A regional education authority buys equipment for its technical schools by open tender. It needs a small desktop robot arm with three powered joints, a gripper and its own controller. It is supplied as a kit for pupils of 14 and over to build, program and repair with a screwdriver. About 100 kits are needed a year.

Pupils pick up light blocks from the desk and set them down elsewhere, in 45-minute lessons at room temperature with the joints holding throughout. They work out joint angles before sending them, so small commands matter. The teacher must be able to cut power to all motion with one action. After the lesson the arm goes on a shelf.

Each arm screws to an existing desk board with four M3 holes, 66 mm apart across and 17 mm front to back. Schools already have 5 V adapters with 5.5 × 2.1 mm barrel plugs, and mini USB leads. Spares must stay obtainable for five years, with electrical parts available from more than one seller.

The kit should sell for about €150 without its adapter. The maker is a small educational-equipment firm with machining, sheet-metal, woodworking and 3D-printing equipment. It also uses moulders, casters, board assemblers and catalogue suppliers.

| Need | Target or limit |
|---|---|
| Payload, arm stretched level | 10 g |
| Reach, shoulder axis to gripping point | at least 175 mm |
| Swing about the vertical | at least 160° |
| Smallest commanded joint move | 0.5° or finer |
| Block width | up to 25 mm |
| Parked size, plugs out | within 120 × 200 mm, 220 mm high |
| Mass without adapter | up to 450 g |
| Supply | 5 V, at most 10 W |

The designer's answer:

**What the stretched arm asks**

The worst load is the arm held level with a block in its fingers. I set 80 mm from shoulder to elbow and about 116 mm from elbow to gripping point, so the reach is 196 mm. The block alone asks 0.01 × 9.81 × 0.196 = 0.019 N m of the shoulder. Most of the load is the arm itself. With its motor and gripper I estimate 0.13 N m at the shoulder and 0.04 N m at the elbow, both still to be tested.

The shoulder axis is 97 mm above the desk. With the upper arm at its forward stop, 100° from upright, the fingers still reach the middle of a 25 mm block about 159 mm from the base axis. Opening that far draws their tips back by about 9 mm. Standing straight, the arm would be almost 300 mm high, so for the 220 mm shelf limit the elbow folds 126° forward.

**Choosing motors by step, mass and price**

Small hobby servos are strong for their mass. Their usual 10 µs dead band is about 0.9° of travel, though, which misses the 0.5° command. Stepper motors of 42 mm frame are precise, but even thin ones weigh about 150 g, so four come to 600 g against a 450 g limit.

The 28BYJ-48 geared stepper weighs 37 g with its lead cover and shaft. It runs on 5 V and is cheap and widely sold. Its 32 steps through 64:1 give 360/2,048 = 0.18° a step. It is rated at 0.034 N m, and sellers give 0.08 N m at slow full steps.

One of these cannot lift the shoulder, because 0.08 is less than 0.13. Two facing each other give 0.068 N m rated and 0.16 peak. The elbow has one, in the head of the upper arm. Moving it down to the turret with a belt would save 0.037 × 9.81 × 0.072 = 0.026 N m. The shoulder would still need two motors, and the kit would gain a belt and pulleys.

**A base that does not hang on a motor shaft**

The base motor has no gravity to lift. If the turret stood on its 5 mm shaft, the arm's tipping moment would rock it in the gearbox. A 6803 ball bearing, 17 × 26 × 5 mm, carries the turret instead. Its outer ring sits between a 1 mm lip in the base top and a cradle in the shell. Two screws clamp its inner ring between the turret's foot and a printed hub. The shaft only turns the hub and has 0.6 mm of room over its tip. A lug on the hub meets the cradle's ends at 90° each way.

**Closing a fork round two shafts**

The shoulder motors sit outside a fork with a 19.2 mm gap, and their shafts are the arm's pivots. Each shaft stands 5.6 mm into the gap, leaving 8 mm between the tips. The 18.4 mm hub cannot pass between them, so one cheek is separate and closes on the arm last.

The hub has 0.8 mm of play in total. The fork's cross bolt is snugged to 0.05 N m, since drawn harder it pinches the hub. A strut just below the bolt takes most of its pull.

The upper arm is two halves round the elbow motor. A 2 mm screw bears on the flat of each shoulder and elbow shaft and takes up the socket's 0.2 mm of play.

**Finding zero without sensors**

Home switches would add three parts and their leads to a €150 kit. Printed lugs running in grooves end the shoulder and elbow travels instead. The controller steps each axis slowly against its stop until the motor slips, and counts from there.

**A light hand that centres the block**

A fifth stepper at the gripper would add 28 g over a 9 g servo. That is 0.028 × 9.81 × 0.123 = 0.034 N m more, which takes the shoulder to 0.164 N m, past its peak. Fine steps matter less here, so the gripper has an SG90 servo.

A single moving finger would shift a 25 mm block's centre by 12.5 mm. Two rear links with 13-tooth, module 1 gears move both fingers equally, and front links keep them nearly parallel. They open to about 33 mm.

Near shut, each tip moves about 34 mm per radian. The servo's 0.05 N m rating therefore gives 0.05/(2 × 0.034) = 0.7 N a finger. A 10 g block needs 0.098/(2 × 0.3) = 0.16 N at a friction of 0.3. The links are reamed to 4.6 mm and turn on 4.5 mm brass sleeves, so the pivot screws can be drawn tight without binding them.

**Seventeen printed shapes**

At 100 kits the yearly income is about €15,000, which cannot pay for moulds for seventeen different pieces. All are filament prints, which also lets a school replace a broken one.

A stepper holding its load runs at an expected 50 to 60 °C, close to where PLA softens. Base, turret, upper arm and forearm cheeks are therefore PETG. Gripper and controller box are PLA.

Printing shapes the pieces. Mating thicknesses are whole 0.2 mm layers, several ceilings with screw holes start as stepped bridges, and most bed edges are chamfered.

**Power, stop and leads**

Four steppers at 0.25 A, a stalled servo at 0.7 A and 0.05 A of logic make 1.75 A, or 8.75 W at 5 V. The inlet has a resettable fuse that holds 2 A, and blocks reversed or higher-voltage supplies. A rocker switch cuts the motor rail. The controller reads that rail, so it can drop its program and wait for a homing command.

The 66 × 73 mm board does not fit inside the 54 mm wide base, so it has its own box behind.

The elbow lead runs down inside the arm. The shoulder and elbow leads are tied to a shelf in the turret, and all moving leads to an anchor in the box. Between shelf and box there are 92 mm of lead, of which the swing uses 80. The servo lead has 295 mm outside the box and needs up to 285. Nylon cable ties would have to be cut to change a lead. Since the leads aren't meant to draw taut, plastic-coated twist ties hold them, and these open by hand. The servo lead's 10 mm to spare, and the elbow lead's 5 mm between arm and shelf, are little when pupils lay them, so their tying points must be marked and tried over the full travel.

**Building and mending it**

1. Lay the base motor in the shell, fit bearing and hub to the top, and screw it down.
2. Add tray, board and switch.
3. Close the upper arm on its motor.
4. Screw the turret to the hub, close its fork on the arm, and tie the leads to its shelf.
5. Build the gripper, and close the forearm cheeks on palm and elbow.
6. Plug in, tie the leads to the anchor and fit the lid.

The lid's two screws are in its rear and left walls, so it lifts off with the arm still on its board.

Plain nuts behind the ears of the shoulder and elbow motors would need a 5.5 mm spanner. Their corners reach 3.2 mm from the screw and the motor's can is 3.5 mm away, so they would turn freely. Six brass plates, 8 × 6 × 3 mm and tapped M3, are there instead. Their corners reach 5 mm and stop against the can, so a screwdriver is enough.

**Check against the brief**

| Target | Verdict |
|---|---|
| 10 g stretched level | Missed at the motors' rating; their peak is to be tested. Shoulder needs 0.13 N m against 0.068 rated and 0.16 peak; elbow 0.04 against 0.034 and 0.08 |
| Reach 175 mm | Met, 196 mm with the fingers shut and about 187 mm on a 25 mm block |
| Swing 160° | Met, 180° |
| Command 0.5° | Met, 0.18°; gear play comes on top and is to be measured |
| Block 25 mm | Met, about 33 mm |
| Parked 120 × 200 × 220 mm | Met, about 100 × 176 × 191 mm with the elbow folded 126° and the lead's slack included |
| Mass 450 g | Estimated 390 g, to be weighed |
| 5 V, 10 W | Met, 8.75 W |
| Desk board, adapter and USB plugs | Desk board met, four 3.3 mm holes at 66 × 17 mm. The box has openings for both plugs, but their sockets aren't in the model yet and must be placed behind them; whether the schools' adapters give 1.75 A is to be asked |
| 45-minute lessons, joints holding | To be tested for motor heat |
| Built and repaired with a screwdriver | Met for building: nuts sit in seats or slots, the tapped plates stop against the motors, and the ties open by hand. For repair, spare motors, servos and switches must come with their leads cut to length and finished, as these are crimped or soldered |
| Spares for five years | To be confirmed with sellers for the motors, servo and bearing, which are common types; printed pieces can be remade. The controller board is made for this kit alone, so its production files go to two assemblers, both to sell it as a spare; their agreement is to be confirmed too |
| One-action motion stop | Switch provided; restart behaviour to be tested with the firmware |
| Price €150 | Not costed; served by the common steppers, printing without moulds, and homing on stops |

The weak spot is torque. A motor no better than its rating will slip at full reach, so lifts there run at 20°/s and lessons should work close to the base. That is 20/0.176 = 114 steps a second, though, and the rating is given at 120, so it gains almost nothing. Springs must carry at least 0.13 − 0.068 = 0.062 N m at the shoulder and 0.04 − 0.034 = 0.006 N m at the elbow; how they load the motors with the arm folded back has to be worked out. The model that follows doesn't have these springs, and must not be released without them. With no encoders, a slip goes unnoticed until the next homing. With no brakes, an outstretched arm may sink when power is cut. Both stay open: the springs need a margin against slipping, and must hold the unpowered arm too, or a brake has to be added.

design.py (build123d, millimetres) builds the pieces and their assembly, and ends with product, the parts list, where each made piece names the folder of its shop programs. Part 1 of 2:

FILE: design.py
"""Desktop teaching arm: three stepper axes, a servo gripper and a controller box, printed from filament."""
import math

from build123d import *


LEAN = 53.5  # upper arm, back from upright
PITCH = 17.5  # forearm, above level
GRIP = 32.8  # rear links, out from the forearm's axis
FOLD = 90 + LEAN - PITCH  # elbow, forward from straight

# Travel, degrees
BASE_SWING = 90  # to each side
SHOULDER_BACK, SHOULDER_FORWARD = 75, 100  # from upright
ELBOW_BACK = 90  # from straight
OPEN, SQUEEZE = 46, 6  # rear links, out and in from where the tips meet; 2.3 of the squeeze takes up the play of pivots and teeth

# Prints and screws
PLAY = 0.15  # a side, where prints push together
EDGE = 0.4  # chamfer on bed edges, seams and lead-ins
M3, M3_CLEAR, M3_BORE = 3, 3.3, 6.2  # thread, clearance hole, counterbore
M2, M2_CLEAR = 2, 2.3
TAP3, TAP3_PILOT, TAP22, TAP22_PILOT, TAP2_PILOT = 2.9, 2.3, 2.2, 1.7, 1.6  # thread-forming screws
LAYER = 0.2  # thicknesses that mate are whole layers
SUNK_HEAD, SUNK_HEAD_H, UNDER_FLUSH = 5.5, 1.65, 0.2  # ISO 7046 M3, let in below the face
NUT_AF, NUT_H = 5.5, 2.4
NUT_SUNK = 1  # depth of the cross bolts' hexagon seats
NUT_PLATE = (6, 8, 3)  # tapped M3, behind the ears of the shoulder and elbow motors
HEAD_SUNK = 2.6  # depth of the turret bolt's counterbore
PEG_D, PEG_H = 3, 2.4
STOP_IN, STOP_OUT, STOP_SPAN, STOP_DEEP = 6.2, 9, 40, 1.2  # stop lugs of shoulder and elbow: radii, degrees, reach into their grooves
STOP_GROOVE = STOP_DEEP + 3 * LAYER  # its floor is printed on support, and stays clear of the lug
STRAP_W, STRAP_T, STRAP_LOOP, STRAP_HEAD = 4, 1, (6.4, 6.6), (5, 4.7, 3.6)  # twist tie, drawn tight, with its twisted ends folded down
STRAP_SLOT = (STRAP_T + 0.6, STRAP_W + 0.6)

# Geared stepper, type 28BYJ-48
CAN_D, CAN_H, CAN_OFFSET = 28, 19, 8
EAR_PITCH, EAR_W, EAR_T, EAR_HOLE = 35, 7, 0.8, 4.2
BOSS_D, BOSS_H = 9, 1.5
SHAFT_D, SHAFT_L, FLATS, FLATS_L = 5, 10, 3, 6
COVER_W, COVER_OUT, COVER_FROM, COVER_TO = 14.6, 17, 1, 18
LIP_W, LIP_OUT, LIP_FROM = 17.5, 14, 5
BOSS_HOLE = BOSS_D + 0.5
SOCKET_PLAY = 0.2  # taken up by the lock screws
CAN_STEP, CAN_STEP_L, STAKE, STAKE_ANGLES = 0.2, 2.6, (1, 1.6, 0.9), (30, 60, 90, 120, 150, 205, 225, 315, 335)
LABEL_D, LABEL_T = 23, 0.1

# Ball bearing 6803
BEARING_BORE, BEARING_D, BEARING_W, INNER_LAND, OUTER_LAND, BEARING_EDGE = 17, 26, 5, 19.9, 23.1, 0.3
BEARING_PLAY = 0.1  # both rings are a light push, and are held from the side

# Micro servo, type SG90
SERVO_L, SERVO_W, SERVO_UP, SERVO_DOWN, SERVO_END = 22.8, 12.2, 6.8, 15.9, 5.9
SERVO_EARS, SERVO_EAR_T, SERVO_HOLES = 32.3, 2.5, 27.8
COLLAR_D, COLLAR_H, LOBE_D, LOBE_AT = 11.6, 4, 5.6, 6
SPLINE_D, SPLINE_H = 4.8, 3
HORN_HUB, HORN_ROOT, HORN_TIP, HORN_REACH, HORN_T, HORN_TOP = 7, 5.2, 3.2, 14, 1.5, 15
SERVO_MID = SERVO_END - SERVO_L / 2
SERVO_LEAD_Z = 3 - SERVO_DOWN

# Base
BASE_W, BASE_H, BASE_NOSE, BASE_CORNER, BASE_BACK = 54, 29.6, -27.5, -14.5, 38
TOP_T = 3.6
BASE_WALL, BASE_FLOOR = 2, 1.6
SHELL_H = BASE_H - TOP_T
TAB_L, TAB_OUT, TAB_T, TAB_Y, TAB_ROOT = 31, 10, 4.5, 12, 1.5
FOOT_HOLES = (66, 17)  # four M3 screws hold it to the table against knocks at full reach
GROOVE_Y, GROOVE_PITCH, GROOVE_Z, GROOVE_L, GROOVE_W, GROOVE_DEEP = 9.3, 10.2, 16, 13, 2.4, 0.6
POST_W, NUT_ROOF = 9.5, 2.4
BASE_PEG = (BASE_W / 2 - 3.5, BASE_BACK - 3.5)
FLUTES, FLUTE_PITCH, FLUTE_W, FLUTE_DEEP = 25, 4, 1.2, 0.25  # on the nose; the pitch in degrees
NOSE_R = ((BASE_W / 2) ** 2 + (BASE_CORNER - BASE_NOSE) ** 2) / (2 * (BASE_CORNER - BASE_NOSE))
LIP_T, LIP_D, SEAT_WALL = 1, 23.6, 2.6  # the bearing's seat under the top
BEARING_Z = BASE_H - LIP_T - BEARING_W
HUB_FLANGE_D, HUB_FLANGE_T, HUB_LUG, HUB_TANG, HUB_SCREW_Y = 19.6, 2, (4, 13.6, 1.6), (9, 6.4), 6.3
HUB_Z = BEARING_Z - HUB_FLANGE_T
HUB_FLATS = FLATS + 0.05  # a push fit as printed
SHAFT_CLEAR, SHAFT_ROOM = SHAFT_D + 2 * SOCKET_PLAY, 0.6  # room round and over the shaft's shoulder and tip: the bearing carries the turret, the shaft only turns it
BASE_MOTOR_Z = HUB_Z - 2 * LAYER
TIE_X, TIE_Z, TIE_RIB = 7, 22.4, (6.4, 9)  # screws between box and base
LEAD_NOTCH_W, LEAD_NOTCH_Z = 7, 16.4

# Turret, heights from its underside
TURRET_Z = BASE_H + 0.9
TURRET_W, TURRET_D, CHEEK_T = 28, 42, 4.4
FORK = TURRET_W / 2 - CHEEK_T
SHOULDER_H, ARCH_H, WALL_H, WALL_T = 66.5, 55, 30.5, 4.5
SHOULDER_Z = TURRET_Z + SHOULDER_H
TURRET_FLOOR, REAR_WALL_T = 8.5, 3
STRUT_T, STRUT_H = 10, 24.5
FOOT_H, HUB_SCREW_Z, HUB_SCREW_BORE = TURRET_Z - BEARING_Z - BEARING_W, 2.6, 4.6
SHELF_OUT, SHELF_T, SHELF_Y = 7, 3.2, 14.6  # where the leads are tied
WINDOW_W, WINDOW_H, WINDOW_Z = 13, 6, 42.2
TURRET_BOLT_Z, LOW_SCREW_Z = 29.5, 3.5
TURRET_PEG = (TURRET_D / 2 - 8, TURRET_FLOOR / 2)

# Upper arm: z along it from the shoulder, y to its back
UPPER_ARM, ARM_D, NECK, HEAD, BAY = 80, 29, 9.2, 14.4, 10
HEAD_FROM, HEAD_CORNER, HEAD_ROUND, BAY_FROM, DISC_R = 34, 37.5, 3.2, 50, 21
ARM_BOLT_Z, LOCK_X, LOCK_L = 40.5, 5.5, 16
SLOT_W, SLOT_D, SLOT_R = 4.6, 12, 2
ARM_WALL, POCKET_FROM, ARM_BOLT_SUNK = 2, 7, 3.6
ARM_PEG = (9, 12)
BAY_WAY_W, BAY_WAY_Y, BAY_WAY_D = 14, 3.5, 15
ELBOW_CAN_Z = UPPER_ARM - CAN_OFFSET

# Forearm: y forward from the elbow, x toward the driven side
FORE_IN, FORE_T, FORE_H, FORE_FRONT, FORE_REAR, FORE_R, FORE_BEVEL = 15, 4.6, 31, 32, -10, 13, 1.3
PLATE_T = 4.8
PLATE_BACK = FORE_FRONT - PLATE_T
FORE_SCREW_Y = FORE_FRONT - PLATE_T / 2
PLATE_RELIEF = (3.4, 4.8)  # clears the folded upper arm
TENON, TENON_Z = (2, 2.6, 6), 6.5
LAND_D, LAND_H, JOURNAL_L = 13, 0.4, 4.6
ELBOW_LOCK_X, ELBOW_LOCK_L = FORE_IN + FORE_T / 2, 10
PALM_W, PALM_LOW, PALM_TOP, TONGUE_W, TONGUE_END, TONGUE_R = 34, -2.4, 2, 24, 65.3, 3.5
SERVO_Z = -10.3
PIVOT_NUT_SUNK = 1.4
IDLER_NUT_SUNK = 2.2
REAR_PIVOT, FRONT_PIVOT = (6.5, 43), (7.5, 61)
LEG_END = REAR_PIVOT[1] + SERVO_W / 2

# Gripper
LINK_L, LINK_T, LINK_W, LINK_ROOT, LINK_END, LINK_EDGE = 30, 4.8, 7.6, 9.4, 7.8, 0.3
SLEEVE_BORE, SLEEVE_D, PALM_SLEEVE_L, FINGER_SLEEVE_L = 3.2, 4.5, 6, 8  # each pivot screw is drawn tight on a sleeve
LINK_BORE, SLEEVE_SEAT = 4.6, 4.7  # the links are reamed, the seats are as printed
END_PLAY, PAD_H = 0.2, 0.2
LINK_Z = PALM_TOP + PAD_H + END_PLAY / 2
PALM_SLEEVE_Z = PALM_TOP + PAD_H + LINK_T + END_PLAY - PALM_SLEEVE_L
MODULE, TEETH, PRESSURE, BACKLASH = 1, 13, 20, 0.1  # backlash of each gear
SCALLOP, SCALLOP_R, SCALLOP_LEAN = (16.5, 7.2), 4.2, 4.5
FINGER_PITCH, FINGER_T, FINGER_W, JAW_T = 19, 12.2, 8.6, 3.6
FORK_GAP = LINK_T + END_PLAY + LAYER  # a layer more on the side that is printed on support
FINGER_Z = LINK_Z - END_PLAY / 2 - LAYER - JAW_T
FINGER_SLEEVE_Z = JAW_T - 2 * LAYER
FACE_X, TIP_Y, TIP_R, KNUCKLE_Y = -21, 33.2, 2.4, 1.5
FACE_LEAN = 1.5  # toward the tip, so that the faces close parallel on 20 mm
HEEL, HOLLOW, THROAT_R = (-20.4, 4.4), (-19.3, 14), 6.5
SERRATION_FROM, SERRATION_PITCH, SERRATION_DEEP, SERRATIONS = 21, 1.2, 0.4, 9
FINGER_POCKET, FINGER_POCKET_DEEP = [(-17.4, 32), (-17.4, 7.6), (-7.5, 7.6), (-4.4, 11.4)], 3.6
SLOT_END = 8

# Controller box, about its own middle
BOX_W, BOX_L, BOX_H, SEAM_Z = 90, 83, 33, 16.4
BOX_Y = BASE_BACK + BOX_L / 2
BOX_WALL, BOX_FLOOR, LID_T, LAP_T, LAP_H = 2, 1.6, 2.2, 0.9, 1.6
VENT_RING, VENT_R, VENTS = 16.5, 4.6, 8
NOTCH_X, NOTCH_W, NOTCH_DEEP, NOTCH_R, NOTCH_EDGE = 19, 16.4, 6, 2, 0.8
LID_PLAY, LID_POST_W, LID_POST_H, LID_SCREW_Z = 0.2, 8.6, 28.4, 24
LID_POST = (BOX_W / 2 - BOX_WALL - LID_PLAY - LID_POST_W / 2, BOX_L / 2 - BOX_WALL - LID_PLAY - LID_POST_W / 2)
ANCHOR, ANCHOR_L, ANCHOR_H, ANCHOR_BAR = (38, -21), 8, 22, 2  # where the leads are tied
TIE_TAB_W, BOSS_R = 21, 3.2
BOARD_W, BOARD_L, BOARD_T, BOARD_Z, BOARD_HOLES, BOARD_HOLE, BOARD_R = 66, 73, 1.6, 6.4, (58, 65), 2.7, 2
BOARD_Y, BOARD_TOP = 2, BOARD_Z + BOARD_T
USB_X, USB_PORT, JACK_X, JACK_PORT = -15, (12, 9, 14), 14, (10.4, 10.4, 14.5)  # width, height, middle
SWITCH_Y, SWITCH_Z, SWITCH_CUT, SWITCH_RIM, SWITCH_DEEP = -16, 17.5, (13.7, 8.5), (15, 10.5, 1.5), 10.5
SWITCH_PANEL = (16, 28)  # width and height of the tray's wall round the switch
SWITCH_TABS, SWITCH_TAB_L, SWITCH_TILT = (0, 5), 6, 11
MOTOR_SOCKETS = [(16, -29.5 + 11.5 * k) for k in range(4)]  # base, two at the shoulder, elbow
SERVO_SOCKET, SWITCH_SOCKET = (25, 14), (0, 30)
XH_PITCH, XH_W, XH_H, XH_MATED, XH_OFFSET = 2.5, 5.75, 7, 9.8, 0.525  # JST XH
HEADER_PITCH, HEADER_PIN, SERVO_PLUG_H = 2.54, 0.64, 14  # 0.1 inch pin header
CONTACT, WIRE_D = HEADER_PIN - 0.04, 1.1  # a plug's contacts spring open on the pins

UP = (Align.CENTER, Align.CENTER, Align.MIN)
DOWN = (Align.CENTER, Align.CENTER, Align.MAX)


def at(origin, z, x=None):
    """A place whose z axis points along z."""
    return Location(Plane(origin=origin, z_dir=z, x_dir=x))


def both(x, *rest):
    return [(x, *rest), (-x, *rest)]


def tapered_slot(length, root, tip):
    """Two round ends along x, joined by their tangents."""
    lean = math.asin((root - tip) / 2 / length)
    s, c = math.sin(lean) / 2, math.cos(lean) / 2
    with BuildSketch() as slot:
        Polygon((root * s, -root * c), (length + tip * s, -tip * c), (length + tip * s, tip * c), (root * s, root * c), align=None)
        Circle(root / 2)
        with Locations((length, 0)):
            Circle(tip / 2)
    return slot.sketch


def sector(inner, outer, middle, span):
    """Part of a ring about the origin, span degrees long and centred on the angle middle."""
    with BuildSketch() as ring:
        with BuildLine():
            near, far = (CenterArc((0, 0), r, middle - span / 2, span) for r in (inner, outer))
            Line(near @ 0, far @ 0)
            Line(near @ 1, far @ 1)
        make_face()
    return ring.sketch


def stop_lug(angle):
    return sector(STOP_IN, STOP_OUT, angle, STOP_SPAN)


def stop_groove(first, last):
    """The way of a stop lug between two angles; its ends are the joint's stops."""
    return sector(STOP_IN - 2 * PLAY, STOP_OUT + 2 * PLAY, (first + last) / 2, last - first + STOP_SPAN)


def shaft_socket(depth):
    """Room for a 28BYJ-48 shaft, 5 mm with flats 3 mm apart across y, from z = 0 down, with its lead-in."""
    with BuildPart() as socket:
        with BuildSketch():
            Circle((SHAFT_D + SOCKET_PLAY) / 2)
            Rectangle(2 * SHAFT_D, FLATS + SOCKET_PLAY, mode=Mode.INTERSECT)
        extrude(amount=-depth)
        with BuildSketch():
            Circle((SHAFT_D + SOCKET_PLAY) / 2 + EDGE)
            Rectangle(2 * SHAFT_D, FLATS + SOCKET_PLAY + 2 * EDGE, mode=Mode.INTERSECT)
        extrude(amount=-EDGE, taper=45)
    return socket.part


def peg():
    with BuildPart() as pin:
        Cylinder(PEG_D / 2, PEG_H, align=UP)
        chamfer(pin.edges().sort_by(Axis.Z)[-1], EDGE)
    return pin.part


def peg_holes(reach):
    """A round hole and a slot for two pegs on the x axis, each this far from the middle."""
    with BuildPart() as holes:
        with BuildSketch():
            with Locations((reach, 0)):
                Circle(PEG_D / 2 + PLAY)
            with Locations((-reach, 0)):
                SlotCenterToCenter(4 * PLAY, PEG_D + 2 * PLAY)
        extrude(amount=PEG_H + LAYER)
    return holes.part


def sunk_hole(depth):
    """Clearance hole and countersink for an M3 screw to ISO 7046, from z = 0 down."""
    r = SUNK_HEAD / 2 + PLAY
    rim = UNDER_FLUSH + SUNK_HEAD_H - (r - M3 / 2)
    with BuildPart() as hole:
        Cylinder(M3_CLEAR / 2, depth, align=DOWN)
        Cylinder(r, rim, align=DOWN)
        with Locations((0, 0, -rim)):
            Cone(M3_CLEAR / 2, r, r - M3_CLEAR / 2, align=DOWN)
    return hole.part


def bridges(span):
    """Two stepped layers above z = 0, so that a ceiling with a screw hole in it prints as straight bridges along x, then y"""
    with BuildPart() as steps:
        Box(span, M3_CLEAR, LAYER, align=UP)
        Box(M3_CLEAR, M3_CLEAR, 2 * LAYER, align=UP)
    return steps.part


def counterbore(depth, through):
    """For a pan head on the side that lies on the bed, from z = 0 up."""
    with BuildPart() as bore:
        with Locations((0, 0, depth)):
            add(bridges(M3_BORE))
        Cylinder(M3_BORE / 2, through, align=UP, mode=Mode.INTERSECT)
        Cylinder(M3_BORE / 2, depth, align=UP)
        Cylinder(M3_CLEAR / 2, through, align=UP)
    return bore.part


def nut_room():
    with BuildSketch() as room:
        RegularPolygon(NUT_AF / 2 + PLAY, 6, major_radius=False)
    return room.sketch


def nut_seat():
    with BuildPart() as seat:
        with BuildSketch() as hexagon:
            add(nut_room())
        extrude(amount=-NUT_SUNK)
        with Locations(Location((0, 0, -NUT_SUNK), (180, 0, 90))):
            add(bridges(NUT_AF + 2 * PLAY))
        extrude(hexagon.sketch, amount=-2 * NUT_SUNK, mode=Mode.INTERSECT)
    return seat.part


# ---------------------------------------------------------------- base

def base_outline(inset=0):
    with BuildSketch() as outline:
        with BuildLine():
            Polyline((BASE_W / 2, BASE_CORNER), (BASE_W / 2, BASE_BACK), (-BASE_W / 2, BASE_BACK), (-BASE_W / 2, BASE_CORNER))
            ThreePointArc((-BASE_W / 2, BASE_CORNER), (0, BASE_NOSE), (BASE_W / 2, BASE_CORNER))
        make_face()
        if inset:
            offset(amount=-inset, kind=Kind.INTERSECTION)
    return outline.sketch


def make_base_shell():
    ear_seat = BASE_MOTOR_Z - EAR_T
    post_from = CAN_D / 2 + 0.4
    with BuildPart() as shell:
        extrude(base_outline(), amount=SHELL_H)
        with BuildSketch(Plane.XZ.offset(-TAB_Y)) as tabs:  # table tabs, blended into the walls
            Rectangle(BASE_W + 2 * TAB_OUT, TAB_T, align=(Align.CENTER, Align.MIN))
            Rectangle(BASE_W, 2 * TAB_T, align=(Align.CENTER, Align.MIN))
            fillet([v for v in tabs.vertices() if abs(v.Y - TAB_T) < 0.01 and abs(v.X) < BASE_W / 2 + 0.01], TAB_ROOT)
        extrude(amount=TAB_L / 2, both=True)
        chamfer(shell.faces().sort_by(Axis.Z)[0].edges(), EDGE)
        extrude(Pos(0, 0, BASE_FLOOR) * base_outline(BASE_WALL), amount=SHELL_H, mode=Mode.SUBTRACT)
        with Locations((0, TAB_Y, TAB_T)), GridLocations(*FOOT_HOLES, 2, 2):
            CounterSinkHole(M3_CLEAR / 2, M3_CLEAR / 2 + 0.3, TAB_T, 90)
        for side in (1, -1):
            with BuildSketch(Plane.YZ.offset(side * BASE_W / 2)):
                with Locations((GROOVE_Y, GROOVE_Z)), GridLocations(GROOVE_PITCH, 0, 4, 1):
                    SlotOverall(GROOVE_L, GROOVE_W, rotation=90)
            extrude(amount=-side * GROOVE_DEEP, mode=Mode.SUBTRACT)
        with BuildSketch():  # upright ribbing on the nose
            with Locations((0, BASE_NOSE + NOSE_R)), PolarLocations(NOSE_R, FLUTES, -90 - (FLUTES - 1) * FLUTE_PITCH / 2, FLUTES * FLUTE_PITCH):
                Polygon((-FLUTE_DEEP, 0), (0, -FLUTE_W / 2), (0, FLUTE_W / 2), align=None)
        extrude(amount=SHELL_H, mode=Mode.SUBTRACT)
        with BuildSketch(Plane.XY.offset(BASE_FLOOR)):  # cradle under the bearing's outer ring; its ends stop the hub's lug
            Circle(LIP_D / 2 + SEAT_WALL)
            Circle(LIP_D / 2, mode=Mode.SUBTRACT)
            with Locations((0, -HUB_LUG[0] / 2)):
                Rectangle(BASE_W, BASE_W, align=(Align.CENTER, Align.MIN), mode=Mode.SUBTRACT)
        extrude(amount=BEARING_Z - BASE_FLOOR)
        # Posts under the motor's ears, each with a slot for a nut
        with Locations(*both(EAR_PITCH / 2 + 0.6, CAN_OFFSET, BASE_FLOOR)):
            Box(EAR_PITCH + 1.2 - 2 * post_from, POST_W, ear_seat - BASE_FLOOR, align=UP)
        with Locations(*both(BASE_W / 2 - 4, CAN_OFFSET, BASE_FLOOR)):
            Box(6, BASE_WALL, ear_seat - BASE_FLOOR, align=UP)
        with Locations((0, CAN_OFFSET, ear_seat - NUT_ROOF)):
            Box(EAR_PITCH + NUT_AF + 1.2, NUT_AF + 2 * PLAY, NUT_H + 0.4, align=DOWN, mode=Mode.SUBTRACT)
        with Locations(*both(EAR_PITCH / 2, CAN_OFFSET, ear_seat)):
            Hole(M3_CLEAR / 2, 8)
            with Locations(Location((0, 0, -NUT_ROOF), (0, 0, 90))):
                add(bridges(NUT_AF + 2 * PLAY), mode=Mode.SUBTRACT)
        # Corner posts with pegs for the top, and ribs for the box's screws
        with Locations(*both(*BASE_PEG, BASE_FLOOR)):
            Box(5, 5, SHELL_H - BASE_FLOOR, align=UP)
        with Locations(*both(*BASE_PEG, SHELL_H)):
            add(peg())
        with Locations(*both(TIE_X, BASE_BACK - TIE_RIB[1] / 2 - 0.5, BASE_FLOOR)):
            Box(TIE_RIB[0], TIE_RIB[1] - 1, SHELL_H - BASE_FLOOR, align=UP)
        with Locations(*[at(p, (0, 1, 0)) for p in both(TIE_X, BASE_BACK, TIE_Z)]):
            Cylinder(TAP3_PILOT / 2, TIE_RIB[1], align=DOWN, mode=Mode.SUBTRACT)
        with Locations((0, BASE_BACK, LEAD_NOTCH_Z)):
            Box(LEAD_NOTCH_W, 3 * BASE_WALL, SHELL_H, align=UP, mode=Mode.SUBTRACT)
    return shell.part


def make_base_top():
    with BuildPart() as top:
        extrude(base_outline(), amount=TOP_T)
        chamfer(top.faces().sort_by(Axis.Z)[-1].edges(), 0.6)
        chamfer(top.faces().sort_by(Axis.Z)[0].edges(), 0.2)
        seat_depth, seat_r = SHELL_H - BEARING_Z - LAYER, (BEARING_D + BEARING_PLAY) / 2
        Cylinder(BEARING_D / 2 + SEAT_WALL, seat_depth, align=DOWN)  # the bearing goes in from below, against a lip
        with Locations(*both(EAR_PITCH / 2, CAN_OFFSET)):  # bosses that bear on the motor's ears
            Cylinder(EAR_W / 2, SHELL_H - BASE_MOTOR_Z, align=DOWN)
        with Locations((0, 0, -seat_depth)):
            Cylinder(seat_r, BEARING_W - LAYER, align=UP, mode=Mode.SUBTRACT)
            Cone(seat_r + EDGE, seat_r, EDGE, align=UP, mode=Mode.SUBTRACT)
        Hole(LIP_D / 2)
        with Locations(*both(EAR_PITCH / 2, CAN_OFFSET, TOP_T)):
            add(sunk_hole(BASE_H - BASE_MOTOR_Z), mode=Mode.SUBTRACT)
        with Locations((0, BASE_PEG[1])):
            add(peg_holes(BASE_PEG[0]), mode=Mode.SUBTRACT)
    return top.part


# ---------------------------------------------------------------- turret

def make_turret_hub():
    """Runs in the base's 6803 bearing on a 28BYJ-48 shaft; two screws draw it up to the turret, with the inner ring between them."""
    boss_top, journal_top = BASE_MOTOR_Z + BOSS_H + 2 * LAYER - HUB_Z, HUB_FLANGE_T + BEARING_W - LAYER
    height = BASE_MOTOR_Z + SHAFT_L - HUB_Z
    round_top = height - FLATS_L + SHAFT_ROOM
    with BuildPart() as hub:
        Cylinder((BEARING_BORE - BEARING_PLAY) / 2, journal_top, align=UP)
        chamfer(hub.faces().sort_by(Axis.Z)[-1].edges(), EDGE)
        Box(*HUB_TANG, height, align=UP)
        chamfer(hub.faces().sort_by(Axis.Z)[-1].edges(), EDGE)
        Cylinder(HUB_FLANGE_D / 2, HUB_FLANGE_T, align=UP)
        Box(*HUB_LUG, align=(Align.CENTER, Align.MIN, Align.MIN))
        for d, top in ((BOSS_HOLE, boss_top), (SHAFT_CLEAR, round_top)):  # room for the motor's boss and for the round of its shaft
            Cylinder(d / 2, top, align=UP, mode=Mode.SUBTRACT)
            with Locations((0, 0, top)):  # leads the shaft in
                Cone(d / 2, FLATS / 2 - EDGE, (d - FLATS) / 2 + EDGE, align=UP, mode=Mode.SUBTRACT)
        with BuildSketch():
            Circle((SHAFT_D + SOCKET_PLAY) / 2)
            Rectangle(2 * SHAFT_D, HUB_FLATS, mode=Mode.INTERSECT)
            with GridLocations(0, 2 * HUB_SCREW_Y, 1, 2):
                Circle(TAP2_PILOT / 2)
        extrude(amount=height, mode=Mode.SUBTRACT)
    return hub.part


def fork_cheek(side):
    """A cheek of the fork with the seat of a 28BYJ-48: boss hole, and ear holes 35 mm apart."""
    inner = Plane.YZ.offset(side * FORK)
    with BuildPart() as cheek:
        with BuildSketch(inner):
            Rectangle(TURRET_D, ARCH_H, align=(Align.CENTER, Align.MIN))
            with Locations((0, ARCH_H)):
                Circle(TURRET_D / 2)
        extrude(amount=side * CHEEK_T)
        chamfer(cheek.faces().sort_by(Axis.X)[-1 if side > 0 else 0].edges(), EDGE)
        with BuildSketch(inner):
            with Locations((0, SHOULDER_H)):
                Circle(BOSS_HOLE / 2)
            with Locations((0, WINDOW_Z)):
                Rectangle(WINDOW_W, WINDOW_H)
            with Locations((0, TURRET_BOLT_Z)):
                Circle(M3_CLEAR / 2)
        extrude(amount=side * CHEEK_T, mode=Mode.SUBTRACT)
        with Locations(*[at((side * FORK, y, SHOULDER_H - CAN_OFFSET), (-side, 0, 0)) for y in (EAR_PITCH / 2, -EAR_PITCH / 2)]):
            add(sunk_hole(CHEEK_T), mode=Mode.SUBTRACT)
        with BuildSketch(inner):  # the shoulder's stop
            with Locations((0, SHOULDER_H)):
                add(stop_lug(-90))
        extrude(amount=-side * (FORK - NECK + STOP_DEEP))
    return cheek.part


def make_turret_body():
    with BuildPart() as body:
        add(fork_cheek(1))
        with BuildSketch(Plane.YZ) as walls:  # floor, front wall and rear wall
            Rectangle(TURRET_D, WALL_H, align=(Align.CENTER, Align.MIN))
            with Locations((WALL_T - TURRET_D / 2, TURRET_FLOOR)):
                Rectangle(TURRET_D - WALL_T - REAR_WALL_T, WALL_H, align=Align.MIN, mode=Mode.SUBTRACT)
            with Locations((TURRET_D / 2, WALL_H)):  # shelf for the leads, with round edges
                Rectangle(REAR_WALL_T + SHELF_OUT, SHELF_T, align=Align.MAX)
            fillet(walls.vertices().group_by(Axis.Y)[-1].sort_by(Axis.X)[-2:], 1.2)
        extrude(amount=FORK, both=True)
        with Locations(*both((STRAP_LOOP[0] + STRAP_SLOT[0]) / 2, SHELF_Y, WALL_H)):
            Box(*STRAP_SLOT, SHELF_T, align=DOWN, mode=Mode.SUBTRACT)
        Box(2 * FORK, STRUT_T, STRUT_H, align=UP)  # strut that takes the cross bolt's pull
        # Foot that stands on the bearing's inner ring, with a pocket for the hub's tang
        Cone(FORK - EDGE / 2, FORK - EDGE / 2 + FOOT_H, FOOT_H, align=DOWN)
        with Locations((-FORK, 0, 0)):
            Box(CHEEK_T, TURRET_D, FOOT_H, align=(Align.MAX, Align.CENTER, Align.MAX), mode=Mode.SUBTRACT)
        with Locations((0, 0, BASE_MOTOR_Z + SHAFT_L + 2 * PLAY - TURRET_Z)):
            Box(HUB_TANG[0] + 2 * PLAY, HUB_TANG[1] + 2 * PLAY, SHAFT_L, align=DOWN, mode=Mode.SUBTRACT)
        with Locations((0, 0, BASE_MOTOR_Z + SHAFT_L + SHAFT_ROOM - TURRET_Z)):  # room over the shaft's tip
            Cylinder(SHAFT_CLEAR / 2, SHAFT_L, align=DOWN, mode=Mode.SUBTRACT)
        with Locations((0, 0, STRUT_H)), GridLocations(0, 2 * HUB_SCREW_Y, 1, 2):
            CounterBoreHole(M2_CLEAR / 2, HUB_SCREW_BORE / 2, STRUT_H - HUB_SCREW_Z, STRUT_H + FOOT_H)
        with Locations(at((TURRET_W / 2, 0, TURRET_BOLT_Z), (1, 0, 0), (0, 0, 1))):
            add(nut_seat(), mode=Mode.SUBTRACT)
        with Locations(*[at((-FORK, y, z), (-1, 0, 0)) for y, z in both(*TURRET_PEG)]):
            add(peg())
        with Locations(at((TURRET_W / 2, 0, LOW_SCREW_Z), (1, 0, 0))):  # the pilot of the loose cheek's low screw runs right through
            Cylinder(TAP3_PILOT / 2, TURRET_W, align=DOWN, mode=Mode.SUBTRACT)
            Cone(TAP3_PILOT / 2, TAP3_PILOT / 2 + EDGE, EDGE, align=DOWN, mode=Mode.SUBTRACT)
    return body.part


def make_turret_cheek():
    with BuildPart() as cheek:
        add(fork_cheek(-1))
        with Locations(at((-TURRET_W / 2, 0, TURRET_BOLT_Z), (1, 0, 0))):
            add(counterbore(HEAD_SUNK, CHEEK_T), mode=Mode.SUBTRACT)
        with Locations(at((-TURRET_W / 2, 0, LOW_SCREW_Z), (1, 0, 0))):
            Cylinder(M3_CLEAR / 2, CHEEK_T, align=UP, mode=Mode.SUBTRACT)
        with Locations(at((-FORK, 0, TURRET_PEG[1]), (-1, 0, 0), (0, 1, 0))):
            add(peg_holes(TURRET_PEG[0]), mode=Mode.SUBTRACT)
        with Locations(*[Location((-FORK, y, WALL_H / 2), (0, 0, 45)) for y in (TURRET_D / 2, -TURRET_D / 2)]):  # the seam
            Box(2 * EDGE, 2 * EDGE, WALL_H, mode=Mode.SUBTRACT)
    return cheek.part


# ---------------------------------------------------------------- upper arm

def arm_half(side):
    """Hub, neck, and one wall of the elbow motor's bay."""
    r = ARM_D / 2
    with BuildPart() as head:
        with BuildSketch(Plane.YZ):
            with BuildLine():
                Polyline((r, HEAD_CORNER), (r, ELBOW_CAN_Z), (-r, ELBOW_CAN_Z), (-r, HEAD_CORNER))
                ThreePointArc((-r, HEAD_CORNER), (0, HEAD_FROM), (r, HEAD_CORNER))
            make_face()
            with Locations((0, ELBOW_CAN_Z)):
                Circle(DISC_R)
        extrude(amount=side * HEAD)
        fillet(head.faces().sort_by(Axis.X)[-1 if side > 0 else 0].edges().sort_by(Axis.Z)[0], HEAD_ROUND)
    with BuildPart() as half:
        with BuildSketch(Plane.YZ):
            Circle(r)
            Rectangle(ARM_D, BAY_FROM, align=(Align.CENTER, Align.MIN))
        extrude(amount=side * NECK)
        add(head.part)
        with Locations((0, 0, BAY_FROM)):
            Box(2 * BAY, 3 * DISC_R, 3 * DISC_R, align=UP, mode=Mode.SUBTRACT)
        chamfer(half.faces().sort_by(Axis.X)[0 if side > 0 else -1].edges(), 0.25)  # the seam
        with BuildSketch(Plane.YZ) as pocket:  # lightening pocket and wire way
            with Locations((0, POCKET_FROM)):
                RectangleRounded(ARM_D - 2 * ARM_WALL, BAY_FROM - ARM_WALL - POCKET_FROM, 2, align=(Align.CENTER, Align.MIN))
            with Locations((0, ARM_BOLT_Z)):
                Circle(4, mode=Mode.SUBTRACT)
            with Locations((-r / 2, ARM_BOLT_Z)):
                Rectangle(r, ARM_WALL, mode=Mode.SUBTRACT)
            with Locations(*both(r, 0)):
                RectangleRounded(2 * (r - ARM_PEG[0] + PEG_D), 2 * (ARM_PEG[1] + PEG_D), 2, mode=Mode.SUBTRACT)
        extrude(amount=side * (NECK - ARM_WALL), mode=Mode.SUBTRACT)
        with BuildSketch():  # the wires leave by the hub's tail
            RectangleRounded(SLOT_W, SLOT_D, SLOT_R)
        extrude(amount=r + 1, both=True, mode=Mode.SUBTRACT)
        with Locations((0, BAY_WAY_Y, BAY_FROM)):
            Box(BAY_WAY_W, BAY_WAY_D, 2 * ARM_WALL + 1, mode=Mode.SUBTRACT)
        with Locations(at((side * NECK, 0, 0), (side, 0, 0), (0, 1, 0))):
            add(shaft_socket(NECK), mode=Mode.SUBTRACT)
        with BuildSketch(Plane.YZ.offset(side * NECK)):  # the shoulder's stop
            add(stop_groove(-90 - SHOULDER_FORWARD, -90 + SHOULDER_BACK))
        extrude(amount=-side * STOP_GROOVE, mode=Mode.SUBTRACT)
        with Locations((side * LOCK_X, 0, 0)):
            Cylinder(TAP2_PILOT / 2, r, align=DOWN, mode=Mode.SUBTRACT)
        with BuildSketch(Plane.YZ):
            with Locations((0, UPPER_ARM)):
                Circle(BOSS_HOLE / 2)
            with Locations((0, ARM_BOLT_Z), *both(EAR_PITCH / 2, ELBOW_CAN_Z)):
                Circle(M3_CLEAR / 2)
        extrude(amount=side * HEAD, mode=Mode.SUBTRACT)
    return half.part


def make_arm_motor_half():
    with BuildPart() as half:
        add(arm_half(-1))
        with Locations(*[at((-HEAD, y, z), (-1, 0, 0)) for y, z in both(EAR_PITCH / 2, ELBOW_CAN_Z)]):
            add(sunk_hole(HEAD - BAY), mode=Mode.SUBTRACT)
        with BuildSketch(Plane.YZ.offset(-HEAD)):  # the elbow's stop
            with Locations((0, UPPER_ARM)):
                add(stop_groove(90 - ELBOW_BACK, 90 + FOLD))
        extrude(amount=STOP_GROOVE, mode=Mode.SUBTRACT)
        with Locations(at((-HEAD, 0, ARM_BOLT_Z), (1, 0, 0))):
            add(counterbore(ARM_BOLT_SUNK, HEAD), mode=Mode.SUBTRACT)
        with Locations(at((0, 0, ARM_PEG[1]), (-1, 0, 0), (0, 1, 0))):
            add(peg_holes(ARM_PEG[0]), mode=Mode.SUBTRACT)
    return half.part


def make_arm_cover_half():
    with BuildPart() as half:
        add(arm_half(1))
        with Locations(at((HEAD, 0, ARM_BOLT_Z), (1, 0, 0), (0, 1, 0))):
            add(nut_seat(), mode=Mode.SUBTRACT)
        with Locations(*[at((0, *p), (-1, 0, 0)) for p in both(*ARM_PEG)]):
            add(peg())
    return half.part


# ---------------------------------------------------------------- forearm

def forearm_cheek(side):
    inner = Plane.YZ.offset(side * FORE_IN)
    with BuildPart() as cheek:
        with BuildSketch(inner) as outline:
            with Locations((FORE_REAR, 0)):
                Rectangle(FORE_FRONT - FORE_REAR, FORE_H, align=(Align.MIN, Align.CENTER))
            fillet(outline.vertices().group_by(Axis.X)[0], FORE_R)
        extrude(amount=side * FORE_T)
        outer = lambda: cheek.faces().sort_by(Axis.X)[-1 if side > 0 else 0]
        chamfer(outer().edges().sort_by(Axis.Y)[:-1], FORE_BEVEL)
        chamfer(outer().edges().sort_by(Axis.Y)[-1], 2 * EDGE)
        with BuildSketch(inner):  # the land that runs on the upper arm
            Circle(LAND_D / 2)
        extrude(amount=-side * LAND_H)
        with Locations(*[(side * FORE_IN, PLATE_BACK + TENON[1] / 2, z) for z in (TENON_Z, -TENON_Z)]):
            Box(2 * TENON[0] + 0.4, TENON[1] + 2 * PLAY, TENON[2] + 2 * PLAY, mode=Mode.SUBTRACT)
        with BuildSketch(inner):
            with Locations((FORE_SCREW_Y, 0)):
                Circle(M2_CLEAR / 2)
        extrude(amount=side * FORE_T, mode=Mode.SUBTRACT)
    return cheek.part


def make_forearm_driven_cheek():
    with BuildPart() as cheek:
        add(forearm_cheek(1))
        with BuildSketch(Plane.YZ.offset(FORE_IN)):  # the elbow's stop
            add(stop_lug(0))
        extrude(amount=-(FORE_IN - HEAD + STOP_DEEP))
        with Locations(at((FORE_IN - LAND_H, 0, 0), (-1, 0, 0), (0, 0, 1))):
            add(shaft_socket(FORE_T + LAND_H), mode=Mode.SUBTRACT)
        with Locations(at((ELBOW_LOCK_X, 0, 0), (0, -1, 0))):  # lock screw
            Cylinder(TAP2_PILOT / 2, -FORE_REAR, align=UP, mode=Mode.SUBTRACT)
    return cheek.part


def make_forearm_idle_cheek():
    with BuildPart() as cheek:
        add(forearm_cheek(-1))
        with Locations(at((-FORE_IN, 0, 0), (1, 0, 0))):  # journal
            Cylinder(BOSS_HOLE / 2 - PLAY, JOURNAL_L, align=UP)
        chamfer(cheek.faces().sort_by(Axis.X)[-1].edges(), EDGE)
    return cheek.part


def make_palm():
    ear_top, case_top = SERVO_Z + SERVO_EAR_T, SERVO_Z + SERVO_UP
    servo_x, servo_y = REAR_PIVOT[0] + SERVO_MID, REAR_PIVOT[1]
    pivots = [(-REAR_PIVOT[0], servo_y), *both(*FRONT_PIVOT)]
    with BuildPart() as palm:
        with BuildSketch(Plane.YZ):  # back plate
            Polygon((PLATE_BACK, FORE_H / 2), (PLATE_BACK, PLATE_RELIEF[1] - FORE_H / 2), (PLATE_BACK + PLATE_RELIEF[0], -FORE_H / 2),
                    (FORE_FRONT, -FORE_H / 2), (FORE_FRONT, FORE_H / 2), align=None)
        extrude(amount=FORE_IN, both=True)
        with Locations(*[(0, PLATE_BACK + TENON[1] / 2, z) for z in (TENON_Z, -TENON_Z)]):
            Box(2 * (FORE_IN + TENON[0]), *TENON[1:])
        with BuildSketch(Plane.XY.offset(ear_top)):  # servo bracket
            with BuildLine():
                Polyline((0, FORE_FRONT), (FORE_IN, FORE_FRONT), (PALM_W / 2, FORE_FRONT + 4), (PALM_W / 2, LEG_END), (0, LEG_END))
                mirror(about=Plane.YZ)
            make_face()
        extrude(amount=PALM_TOP - ear_top)
        with Locations((servo_x, LEG_END, PALM_LOW)):  # room for an SG90's case
            Box(SERVO_L + 0.5, LEG_END - FORE_FRONT, SERVO_UP, align=(Align.CENTER, Align.MAX, Align.MAX), mode=Mode.SUBTRACT)
        with BuildSketch(Plane.XY.offset(PALM_LOW)) as tongue:
            with Locations((0, LEG_END)):
                Rectangle(TONGUE_W, TONGUE_END - LEG_END, align=(Align.CENTER, Align.MIN))
            fillet(tongue.vertices().group_by(Axis.Y)[-1], TONGUE_R)
        extrude(amount=PALM_TOP - PALM_LOW)
        with Locations((0, 0, PALM_TOP)), Locations(*pivots):  # pads under the links
            Cylinder(LINK_W / 2, PAD_H, align=UP)
        with Locations((0, 0, PALM_SLEEVE_Z)), Locations(*pivots):  # seats of the sleeves
            Cylinder(SLEEVE_SEAT / 2, PALM_SLEEVE_L, align=UP, mode=Mode.SUBTRACT)
        with BuildSketch(Plane.XY.offset(case_top)):  # room for the servo's gear covers
            with Locations(REAR_PIVOT):
                Circle(COLLAR_D / 2 + 0.4)
                with Locations((-LOBE_AT, 0)):
                    Circle(LOBE_D / 2 + 0.3)
        extrude(amount=COLLAR_H + 0.3, mode=Mode.SUBTRACT)
        with BuildSketch(Plane.XY.offset(case_top)):
            with Locations(REAR_PIVOT):
                Circle(HORN_HUB / 2 + 0.5)
            with Locations(*pivots):
                Circle(M3_CLEAR / 2)
        extrude(amount=PALM_TOP - case_top, mode=Mode.SUBTRACT)
        with BuildSketch(Plane.XY.offset(PALM_LOW)):
            with Locations(*pivots[1:]):
                add(nut_room())
        extrude(amount=PIVOT_NUT_SUNK, mode=Mode.SUBTRACT)
        with BuildSketch(Plane.XY.offset(PALM_LOW)):  # the idler pivot's nut lies above the servo, which keeps it in its seat
            with Locations(pivots[0]):
                add(nut_room(), rotation=90)
        extrude(amount=IDLER_NUT_SUNK, mode=Mode.SUBTRACT)
        with Locations(*[(servo_x + x, servo_y, ear_top) for x in (SERVO_HOLES / 2, -SERVO_HOLES / 2)]):
            Cylinder(TAP2_PILOT / 2, 7, align=UP, mode=Mode.SUBTRACT)
        with Locations(*[at((side * FORE_IN, FORE_SCREW_Y, 0), (-side, 0, 0)) for side in (1, -1)]):
            Cylinder(TAP2_PILOT / 2, 7, align=UP, mode=Mode.SUBTRACT)
    return palm.part


# ---------------------------------------------------------------- gripper

def gear_outline(turn):
    """Involute spur gear, one tooth centred on the angle turn."""
    pitch_r = MODULE * TEETH / 2
    base_r, root_r, tip_r = pitch_r * math.cos(math.radians(PRESSURE)), pitch_r - 1.25 * MODULE, pitch_r + MODULE
    involute = lambda r: math.tan(a := math.acos(base_r / r)) - a
    half = lambda r: (math.pi * MODULE / 2 - BACKLASH) / (2 * pitch_r) + involute(pitch_r) - involute(max(r, base_r))
    polar = lambda r, a: (r * math.cos(a), r * math.sin(a))
    radii = [base_r + (tip_r - base_r) * k / 4 for k in range(5)]
    with BuildSketch() as tooth:
        with BuildLine():
            Spline([polar(r, half(r)) for r in radii])
            Polyline(polar(base_r, half(base_r)), polar(root_r - 0.5, half(base_r)), (root_r - 0.5, 0))
            Line(polar(tip_r, half(tip_r)), (tip_r * math.cos(half(tip_r)), 0))
            mirror(about=Plane.XZ)
        make_face()
    with BuildSketch() as gear:
        Circle(root_r)
        with PolarLocations(0, TEETH, turn):
            add(tooth.sketch)
    return gear.sketch


def link_bore():
    """Reamed for a pivot sleeve, with a lead-in at the top."""
    with BuildPart() as bore:
        Cylinder(LINK_BORE / 2, LINK_T, align=UP)
        with Locations((0, 0, LINK_T)):
            Cone(LINK_BORE / 2, LINK_BORE / 2 + LINK_EDGE, LINK_EDGE, align=DOWN)
    return bore.part


def geared_link(side, turn):
    """A rear link along x; the scallop and the flank beyond it clear the front link at full squeeze."""
    with BuildPart() as link:
        extrude(tapered_slot(LINK_L, LINK_ROOT, LINK_END), amount=LINK_T)
        chamfer(link.faces().sort_by(Axis.Z)[0].edges() + link.faces().sort_by(Axis.Z)[-1].edges(), LINK_EDGE)
        extrude(gear_outline(turn), amount=LINK_T, dir=(0, 0, 1))
        with BuildSketch():
            with Locations(Location((SCALLOP[0], side * SCALLOP[1]), side * SCALLOP_LEAN)):
                SlotCenterPoint((LINK_L / 2, 0), (LINK_L, 0), 2 * SCALLOP_R)
        extrude(amount=LINK_T, mode=Mode.SUBTRACT)
        with Locations((LINK_L, 0)):
            add(link_bore(), mode=Mode.SUBTRACT)
    return link.part


def make_driving_link():
    with BuildPart() as link:
        add(geared_link(1, 0))
        with BuildSketch():  # pocket for the SG90's single horn
            Circle(HORN_HUB / 2 + PLAY)
            add(tapered_slot(HORN_REACH, HORN_ROOT + 2 * PLAY, HORN_TIP + 2 * PLAY))
        extrude(amount=SERVO_Z + HORN_TOP - LINK_Z, mode=Mode.SUBTRACT)
        Hole(M2_CLEAR / 2)
    return link.part


def make_idler_link():
    with BuildPart() as link:
        add(geared_link(-1, 180 / TEETH))
        add(link_bore(), mode=Mode.SUBTRACT)
    return link.part


def make_front_link():
    with BuildPart() as link:
        with BuildSketch():
            SlotCenterPoint((LINK_L / 2, 0), (LINK_L, 0), LINK_W)
        extrude(amount=LINK_T)
        chamfer(link.faces().sort_by(Axis.Z)[0].edges() + link.faces().sort_by(Axis.Z)[-1].edges(), LINK_EDGE)
        with Locations((0, 0), (LINK_L, 0)):
            add(link_bore(), mode=Mode.SUBTRACT)
    return link.part


def on_face(y):
    """A point of a finger's gripping face."""
    return FACE_X + (TIP_Y - y) * math.tan(math.radians(FACE_LEAN)), y

def finger(side):
    """A finger about its front pivot, y toward the tip, its gripping face toward -x times side."""
    r, tip = FINGER_W / 2, Vector(FACE_X + TIP_R, TIP_Y)
    to_knuckle = Vector(r, KNUCKLE_Y) - tip
    back = tip + to_knuckle.normalized().rotate(Axis.Z, math.degrees(math.acos(TIP_R / to_knuckle.length))) * TIP_R
    pivots, head_z = [(0, 0), (0, -FINGER_PITCH)], FINGER_SLEEVE_Z + FINGER_SLEEVE_L
    with BuildPart() as jaw:
        with BuildSketch() as outline:
            with BuildLine():
                Polyline((HEEL[0], HEEL[1] + 3), HEEL, (-r, HEEL[1]), (-r, -FINGER_PITCH))
                ThreePointArc((-r, -FINGER_PITCH), (0, -FINGER_PITCH - r), (r, -FINGER_PITCH))
                Polyline((r, -FINGER_PITCH), (r, KNUCKLE_Y), back)
                RadiusArc(back, (FACE_X, TIP_Y), -TIP_R)
                Line((FACE_X, TIP_Y), on_face(SERRATION_FROM))
                ThreePointArc(on_face(SERRATION_FROM), HOLLOW, (HEEL[0], HEEL[1] + 3))
            make_face()
            for corner, radius in (((-r, HEEL[1]), THROAT_R), (HEEL, 1.5), ((r, KNUCKLE_Y), r)):
                fillet(outline.vertices().sort_by_distance((*corner, 0))[0], radius)
        extrude(amount=FINGER_T)
        chamfer(jaw.faces().sort_by(Axis.Z)[0].edges() + jaw.faces().sort_by(Axis.Z)[-1].edges(), EDGE)
        with BuildSketch():
            with Locations(*[on_face(SERRATION_FROM + (k + 1) * SERRATION_PITCH) for k in range(SERRATIONS)]):
                RegularPolygon(SERRATION_DEEP, 4)
            with Locations(*pivots):
                Circle(M3_CLEAR / 2)
        extrude(amount=FINGER_T, mode=Mode.SUBTRACT)
        with BuildSketch():
            with Locations(*pivots):
                add(nut_room())
        extrude(amount=PIVOT_NUT_SUNK, mode=Mode.SUBTRACT)
        # Each sleeve drops in through the upper jaw and the link, and stands in the lower jaw; the screw's head bears on it
        with Locations((0, 0, head_z)), Locations(*pivots):
            Cylinder(SLEEVE_SEAT / 2, FINGER_SLEEVE_L, align=DOWN, mode=Mode.SUBTRACT)
            Cone(SLEEVE_SEAT / 2, M3_BORE / 2, (M3_BORE - SLEEVE_SEAT) / 2, align=DOWN, mode=Mode.SUBTRACT)
            Cylinder(M3_BORE / 2, FINGER_T - head_z, align=UP, mode=Mode.SUBTRACT)
        with BuildSketch() as pocket:
            Polygon(*FINGER_POCKET, align=None)
            fillet(pocket.vertices().sort_by(Axis.Y)[:-1], 2)
            fillet(pocket.vertices().sort_by(Axis.Y)[-1], 0.8)
        extrude(amount=FINGER_POCKET_DEEP, mode=Mode.SUBTRACT)
        fillet(jaw.faces().filter_by(Axis.Z).filter_by_position(Axis.Z, FINGER_POCKET_DEEP - 0.01, FINGER_POCKET_DEEP + 0.01).edges(), 0.7)
        with BuildSketch(Plane.XY.offset(JAW_T)):  # the fork for both links
            Polygon((-3 * r, HEEL[1] - 0.2), (-3 * r, -2 * FINGER_PITCH), (2 * r, -2 * FINGER_PITCH), (2 * r, SLOT_END), (-r / 4, SLOT_END), (-1.4 * r, HEEL[1] + 0.4), align=None)
        extrude(amount=FORK_GAP, dir=(0, 0, 1), mode=Mode.SUBTRACT)
        if side < 0:
            mirror(about=Plane.YZ, mode=Mode.REPLACE)
    return jaw.part


def make_driven_finger():
    return finger(1)


def make_idler_finger():
    return finger(-1)


# ---------------------------------------------------------------- controller box

def rear_ports():
    """Openings across the seam for a mini USB plug and a 5.5 x 2.1 barrel plug"""
    with BuildPart() as ports:
        for x, (w, h, z) in ((USB_X, USB_PORT), (JACK_X, JACK_PORT)):
            with Locations((x, BOX_L / 2, z)):
                Box(w, 2 * BOX_WALL, h)
    return ports.part


def lid_screws():
    """Through the lid's rear and left walls, so that it lifts off with the robot on its table"""
    return [at((LID_POST[0], BOX_L / 2, LID_SCREW_Z), (0, 1, 0)), at((-BOX_W / 2, -LID_POST[1], LID_SCREW_Z), (-1, 0, 0))]


def make_box_tray():
    inside = (BOX_W - 2 * BOX_WALL, BOX_L - 2 * BOX_WALL)
    with BuildPart() as tray:
        Box(BOX_W, BOX_L, SEAM_Z, align=UP)
        chamfer(tray.edges(), 0.3)
        with Locations((0, 0, SEAM_Z)):  # lap that centres the lid
            Box(inside[0] + 2 * LAP_T, inside[1] + 2 * LAP_T, LAP_H, align=UP)
        with Locations((0, 0, BOX_FLOOR)):
            Box(*inside, BOX_H, align=UP, mode=Mode.SUBTRACT)
        # Tab that is screwed to the base
        with Locations((0, (BOX_WALL - BOX_L) / 2, BOX_FLOOR)):
            Box(TIE_TAB_W, BOX_WALL, SHELL_H - BOX_FLOOR, align=UP)
        with Locations(*[at(p, (0, 1, 0)) for p in both(TIE_X, -BOX_L / 2, TIE_Z)]):
            Cylinder(M3_CLEAR / 2, BOX_WALL, align=UP, mode=Mode.SUBTRACT)
        with Locations((0, -BOX_L / 2, LEAD_NOTCH_Z)):
            Box(LEAD_NOTCH_W, 3 * BOX_WALL, SHELL_H, align=UP, mode=Mode.SUBTRACT)
        # The left wall rises round the whole of the rocker switch's cut-out
        with Locations(((BOX_WALL - BOX_W) / 2, SWITCH_Y, 0)):
            with Locations((0, 0, BOX_FLOOR)):
                Box(BOX_WALL, SWITCH_PANEL[0], SWITCH_PANEL[1] - BOX_FLOOR, align=UP)
            with Locations((0, 0, SWITCH_Z)):
                Box(BOX_WALL, SWITCH_CUT[1], SWITCH_CUT[0], mode=Mode.SUBTRACT)
        # Posts for the lid's screws
        with Locations((*LID_POST, BOX_FLOOR), (-LID_POST[0], -LID_POST[1], BOX_FLOOR)):
            Box(LID_POST_W, LID_POST_W, LID_POST_H - BOX_FLOOR, align=UP)
            Box(LID_POST_W + 4 * LID_PLAY, LID_POST_W + 4 * LID_PLAY, SEAM_Z - BOX_FLOOR, align=UP)
        chamfer(tray.edges().group_by(Axis.Z)[-1], 2 * EDGE)
        with Locations(*lid_screws()):
            Cylinder(TAP3_PILOT / 2, BOX_WALL + LID_PLAY + LID_POST_W, align=DOWN, mode=Mode.SUBTRACT)
        # Anchor for the moving leads, with a tunnel for their cable tie
        with Locations((*ANCHOR, BOX_FLOOR)):
            Box(STRAP_LOOP[0], ANCHOR_L, ANCHOR_H - BOX_FLOOR, align=UP)
            Box(BOX_W / 2 - BOX_WALL / 2 - ANCHOR[0], ANCHOR_L, SEAM_Z - BOX_FLOOR, align=(Align.MIN, Align.CENTER, Align.MIN))
        with Locations((*ANCHOR, ANCHOR_H - ANCHOR_BAR)):
            Box(STRAP_LOOP[0], STRAP_SLOT[1], STRAP_SLOT[0], align=DOWN, mode=Mode.SUBTRACT)
        # Bosses for the board
        with Locations((0, BOARD_Y, BOX_FLOOR)), GridLocations(*BOARD_HOLES, 2, 2):
            Cylinder(BOSS_R, BOARD_Z - BOX_FLOOR, align=UP)
        with Locations((0, BOARD_Y, BOARD_Z)), GridLocations(*BOARD_HOLES, 2, 2):
            Hole(TAP22_PILOT / 2, 5.6)
        add(rear_ports(), mode=Mode.SUBTRACT)
    return tray.part


def make_box_lid():
    inside = (BOX_W - 2 * BOX_WALL, BOX_L - 2 * BOX_WALL)
    with BuildPart() as lid:
        with Locations((0, 0, SEAM_Z)):
            Box(BOX_W, BOX_L, BOX_H - SEAM_Z, align=UP)
            chamfer(lid.edges(), 0.3)
            Box(*inside, BOX_H - SEAM_Z - LID_T, align=UP, mode=Mode.SUBTRACT)
        with Locations(*lid_screws()):
            Cylinder(M3_CLEAR / 2, BOX_WALL, align=DOWN, mode=Mode.SUBTRACT)
        with BuildSketch(Plane.XY.offset(SEAM_Z)):  # rebate for the tray's lap
            Rectangle(inside[0] + 2 * (LAP_T + LID_PLAY), inside[1] + 2 * (LAP_T + LID_PLAY))
        extrude(amount=LAP_H + LID_PLAY, mode=Mode.SUBTRACT)
        with BuildSketch(Plane.XY.offset(BOX_H)):
            with PolarLocations(VENT_RING, VENTS):
                RegularPolygon(VENT_R, 6)
        extrude(amount=-LID_T, mode=Mode.SUBTRACT)
        chamfer([edge for vent in lid.faces().sort_by(Axis.Z)[-1].inner_wires() for edge in vent.edges()], EDGE)
        with BuildSketch(Plane.XY.offset(SEAM_Z)):  # the leads come in here, over broken edges
            with Locations((NOTCH_X, -BOX_L / 2)):
                RectangleRounded(NOTCH_W, 2 * NOTCH_DEEP, NOTCH_R)
        extrude(amount=BOX_H, mode=Mode.SUBTRACT)
        for z, outward in ((BOX_H - NOTCH_EDGE, 1), (BOX_H - LID_T + NOTCH_EDGE, -1)):
            with BuildSketch(Plane.XY.offset(z)):
                with Locations((NOTCH_X, -BOX_L / 2)):
                    RectangleRounded(NOTCH_W, 2 * NOTCH_DEEP, NOTCH_R)
            with BuildSketch(Plane.XY.offset(z + outward * NOTCH_EDGE)):
                with Locations((NOTCH_X, -BOX_L / 2)):
                    RectangleRounded(NOTCH_W, 2 * (NOTCH_DEEP + NOTCH_EDGE), NOTCH_R)
            loft(ruled=True, mode=Mode.SUBTRACT)
        with Locations((-BOX_W / 2, SWITCH_Y, SWITCH_PANEL[1] + 2 * PLAY)):  # clears the switch's panel
            Box(3 * BOX_WALL, SWITCH_PANEL[0] + 4 * PLAY, SWITCH_PANEL[1], align=DOWN, mode=Mode.SUBTRACT)
        with Locations((0, -BOX_L / 2, SHELL_H + 0.3)):  # clears the tray's tab
            Box(TIE_TAB_W + 1, 3 * BOX_WALL, SHELL_H, align=DOWN, mode=Mode.SUBTRACT)
        add(rear_ports(), mode=Mode.SUBTRACT)
    return lid.part


def xh_pins(ways):
    return [((k - (ways - 1) / 2) * XH_PITCH, 0) for k in range(ways)]


def make_controller_board():
    with BuildPart() as board:
        with BuildSketch():
            RectangleRounded(BOARD_W, BOARD_L, BOARD_R)
            with GridLocations(*BOARD_HOLES, 2, 2):
                Circle(BOARD_HOLE / 2, mode=Mode.SUBTRACT)
        extrude(amount=BOARD_T)
    return board.part


# ---------------------------------------------------------------- bought units

def make_stepper():
    """The ears' face is z = 0 and the shaft's axis is z; the gear train and coils are sealed in the can."""
    with BuildPart() as motor:
        with Locations((0, -CAN_OFFSET)):
            Cylinder(CAN_D / 2 - CAN_STEP, CAN_H, align=DOWN)
            fillet(motor.edges().group_by(Axis.Z)[0], 1.2)
            Cylinder(CAN_D / 2, CAN_H - CAN_STEP_L, align=DOWN)
            with Locations(*[Rot(0, 0, angle) * Pos(CAN_D / 2) for angle in STAKE_ANGLES]):  # the rim is staked over the front plate
                Box(*STAKE, align=DOWN, mode=Mode.SUBTRACT)
        with BuildSketch():
            with Locations((0, -CAN_OFFSET)):
                SlotCenterToCenter(EAR_PITCH, EAR_W)
            with Locations(*both(EAR_PITCH / 2, -CAN_OFFSET)):
                Circle(EAR_HOLE / 2, mode=Mode.SUBTRACT)
        extrude(amount=-EAR_T)
        Cylinder(BOSS_D / 2, BOSS_H, align=UP)
        Cylinder(SHAFT_D / 2 + 0.03, 12, mode=Mode.SUBTRACT)
    return motor.part


def make_stepper_lead_cover():
    with BuildPart() as cover:
        with Locations((0, -CAN_OFFSET, -COVER_TO)):
            Box(COVER_W, COVER_OUT, COVER_TO - COVER_FROM, align=(Align.CENTER, Align.MAX, Align.MIN))
            fillet(cover.edges().filter_by(Axis.Z).group_by(Axis.Y)[0], 0.6)
            Box(LIP_W, LIP_OUT, COVER_TO - LIP_FROM, align=(Align.CENTER, Align.MAX, Align.MIN))
            Cylinder(CAN_D / 2, CAN_H, align=UP, mode=Mode.SUBTRACT)
    return cover.part


def make_stepper_shaft():
    with BuildPart() as shaft:
        with Locations((0, 0, SHAFT_L)):
            Cylinder(SHAFT_D / 2, SHAFT_L + 5.9, align=DOWN)
            chamfer(shaft.edges().sort_by(Axis.Z)[-1], 0.3)
            with GridLocations(0, FLATS + SHAFT_D, 1, 2):
                Box(SHAFT_D, SHAFT_D, FLATS_L, align=DOWN, mode=Mode.SUBTRACT)
    return shaft.part


def make_motor_label():
    with BuildPart() as label:
        Cylinder(LABEL_D / 2, LABEL_T, align=UP)
    return label.part


def make_servo_case():
    """The ears' underside is z = 0 and the output's axis is z; motor, gears, potentiometer and board are inside."""
    with BuildPart() as case:
        with BuildSketch(Plane.XY.offset(-SERVO_DOWN)):
            with Locations((SERVO_MID, 0)):
                RectangleRounded(SERVO_L, SERVO_W, 0.7)
        extrude(amount=SERVO_UP + SERVO_DOWN)
        chamfer(case.faces().sort_by(Axis.Z)[0].edges(), 0.3)
        for z in (-0.8, 4.5 - SERVO_DOWN):  # seams of the three-part case
            with BuildSketch(Plane.XY.offset(z)):
                with Locations((SERVO_MID, 0)):
                    Rectangle(SERVO_L + 1, SERVO_W + 1)
                    Rectangle(SERVO_L - 0.5, SERVO_W - 0.5, mode=Mode.SUBTRACT)
            extrude(amount=0.25, mode=Mode.SUBTRACT)
        with BuildSketch():
            with Locations((SERVO_MID, 0)):
                RectangleRounded(SERVO_EARS, SERVO_W, 0.7)
                with GridLocations(SERVO_HOLES, 0, 2, 1):
                    Circle(M2_CLEAR / 2, mode=Mode.SUBTRACT)
        extrude(amount=SERVO_EAR_T)
        with BuildSketch(Plane.XY.offset(SERVO_UP)):
            Circle(COLLAR_D / 2)
            with Locations((-LOBE_AT, 0)):
                Circle(LOBE_D / 2)
        extrude(amount=COLLAR_H)
        with Locations((0, 0, SERVO_UP + COLLAR_H)):
            Hole(SPLINE_D / 2 + 0.03, COLLAR_H + 1)
        with BuildSketch(Plane.XY.offset(-SERVO_DOWN)):  # heads of the four case screws
            with Locations((SERVO_MID, 0)), GridLocations(SERVO_L - 3, SERVO_W - 3, 2, 2):
                Circle(1.15)
                Circle(0.9, mode=Mode.SUBTRACT)
                Rectangle(1.1, 0.3)
                Rectangle(0.3, 1.1)
        extrude(amount=0.5, mode=Mode.SUBTRACT)
    return case.part


def make_servo_output():
    with BuildPart() as output:
        with Locations((0, 0, SERVO_UP + COLLAR_H + SPLINE_H)):
            Cylinder(SPLINE_D / 2, SPLINE_H + COLLAR_H + 0.9, align=DOWN)  # 21-tooth spline
            Hole(M2 / 2, 6)
    return output.part
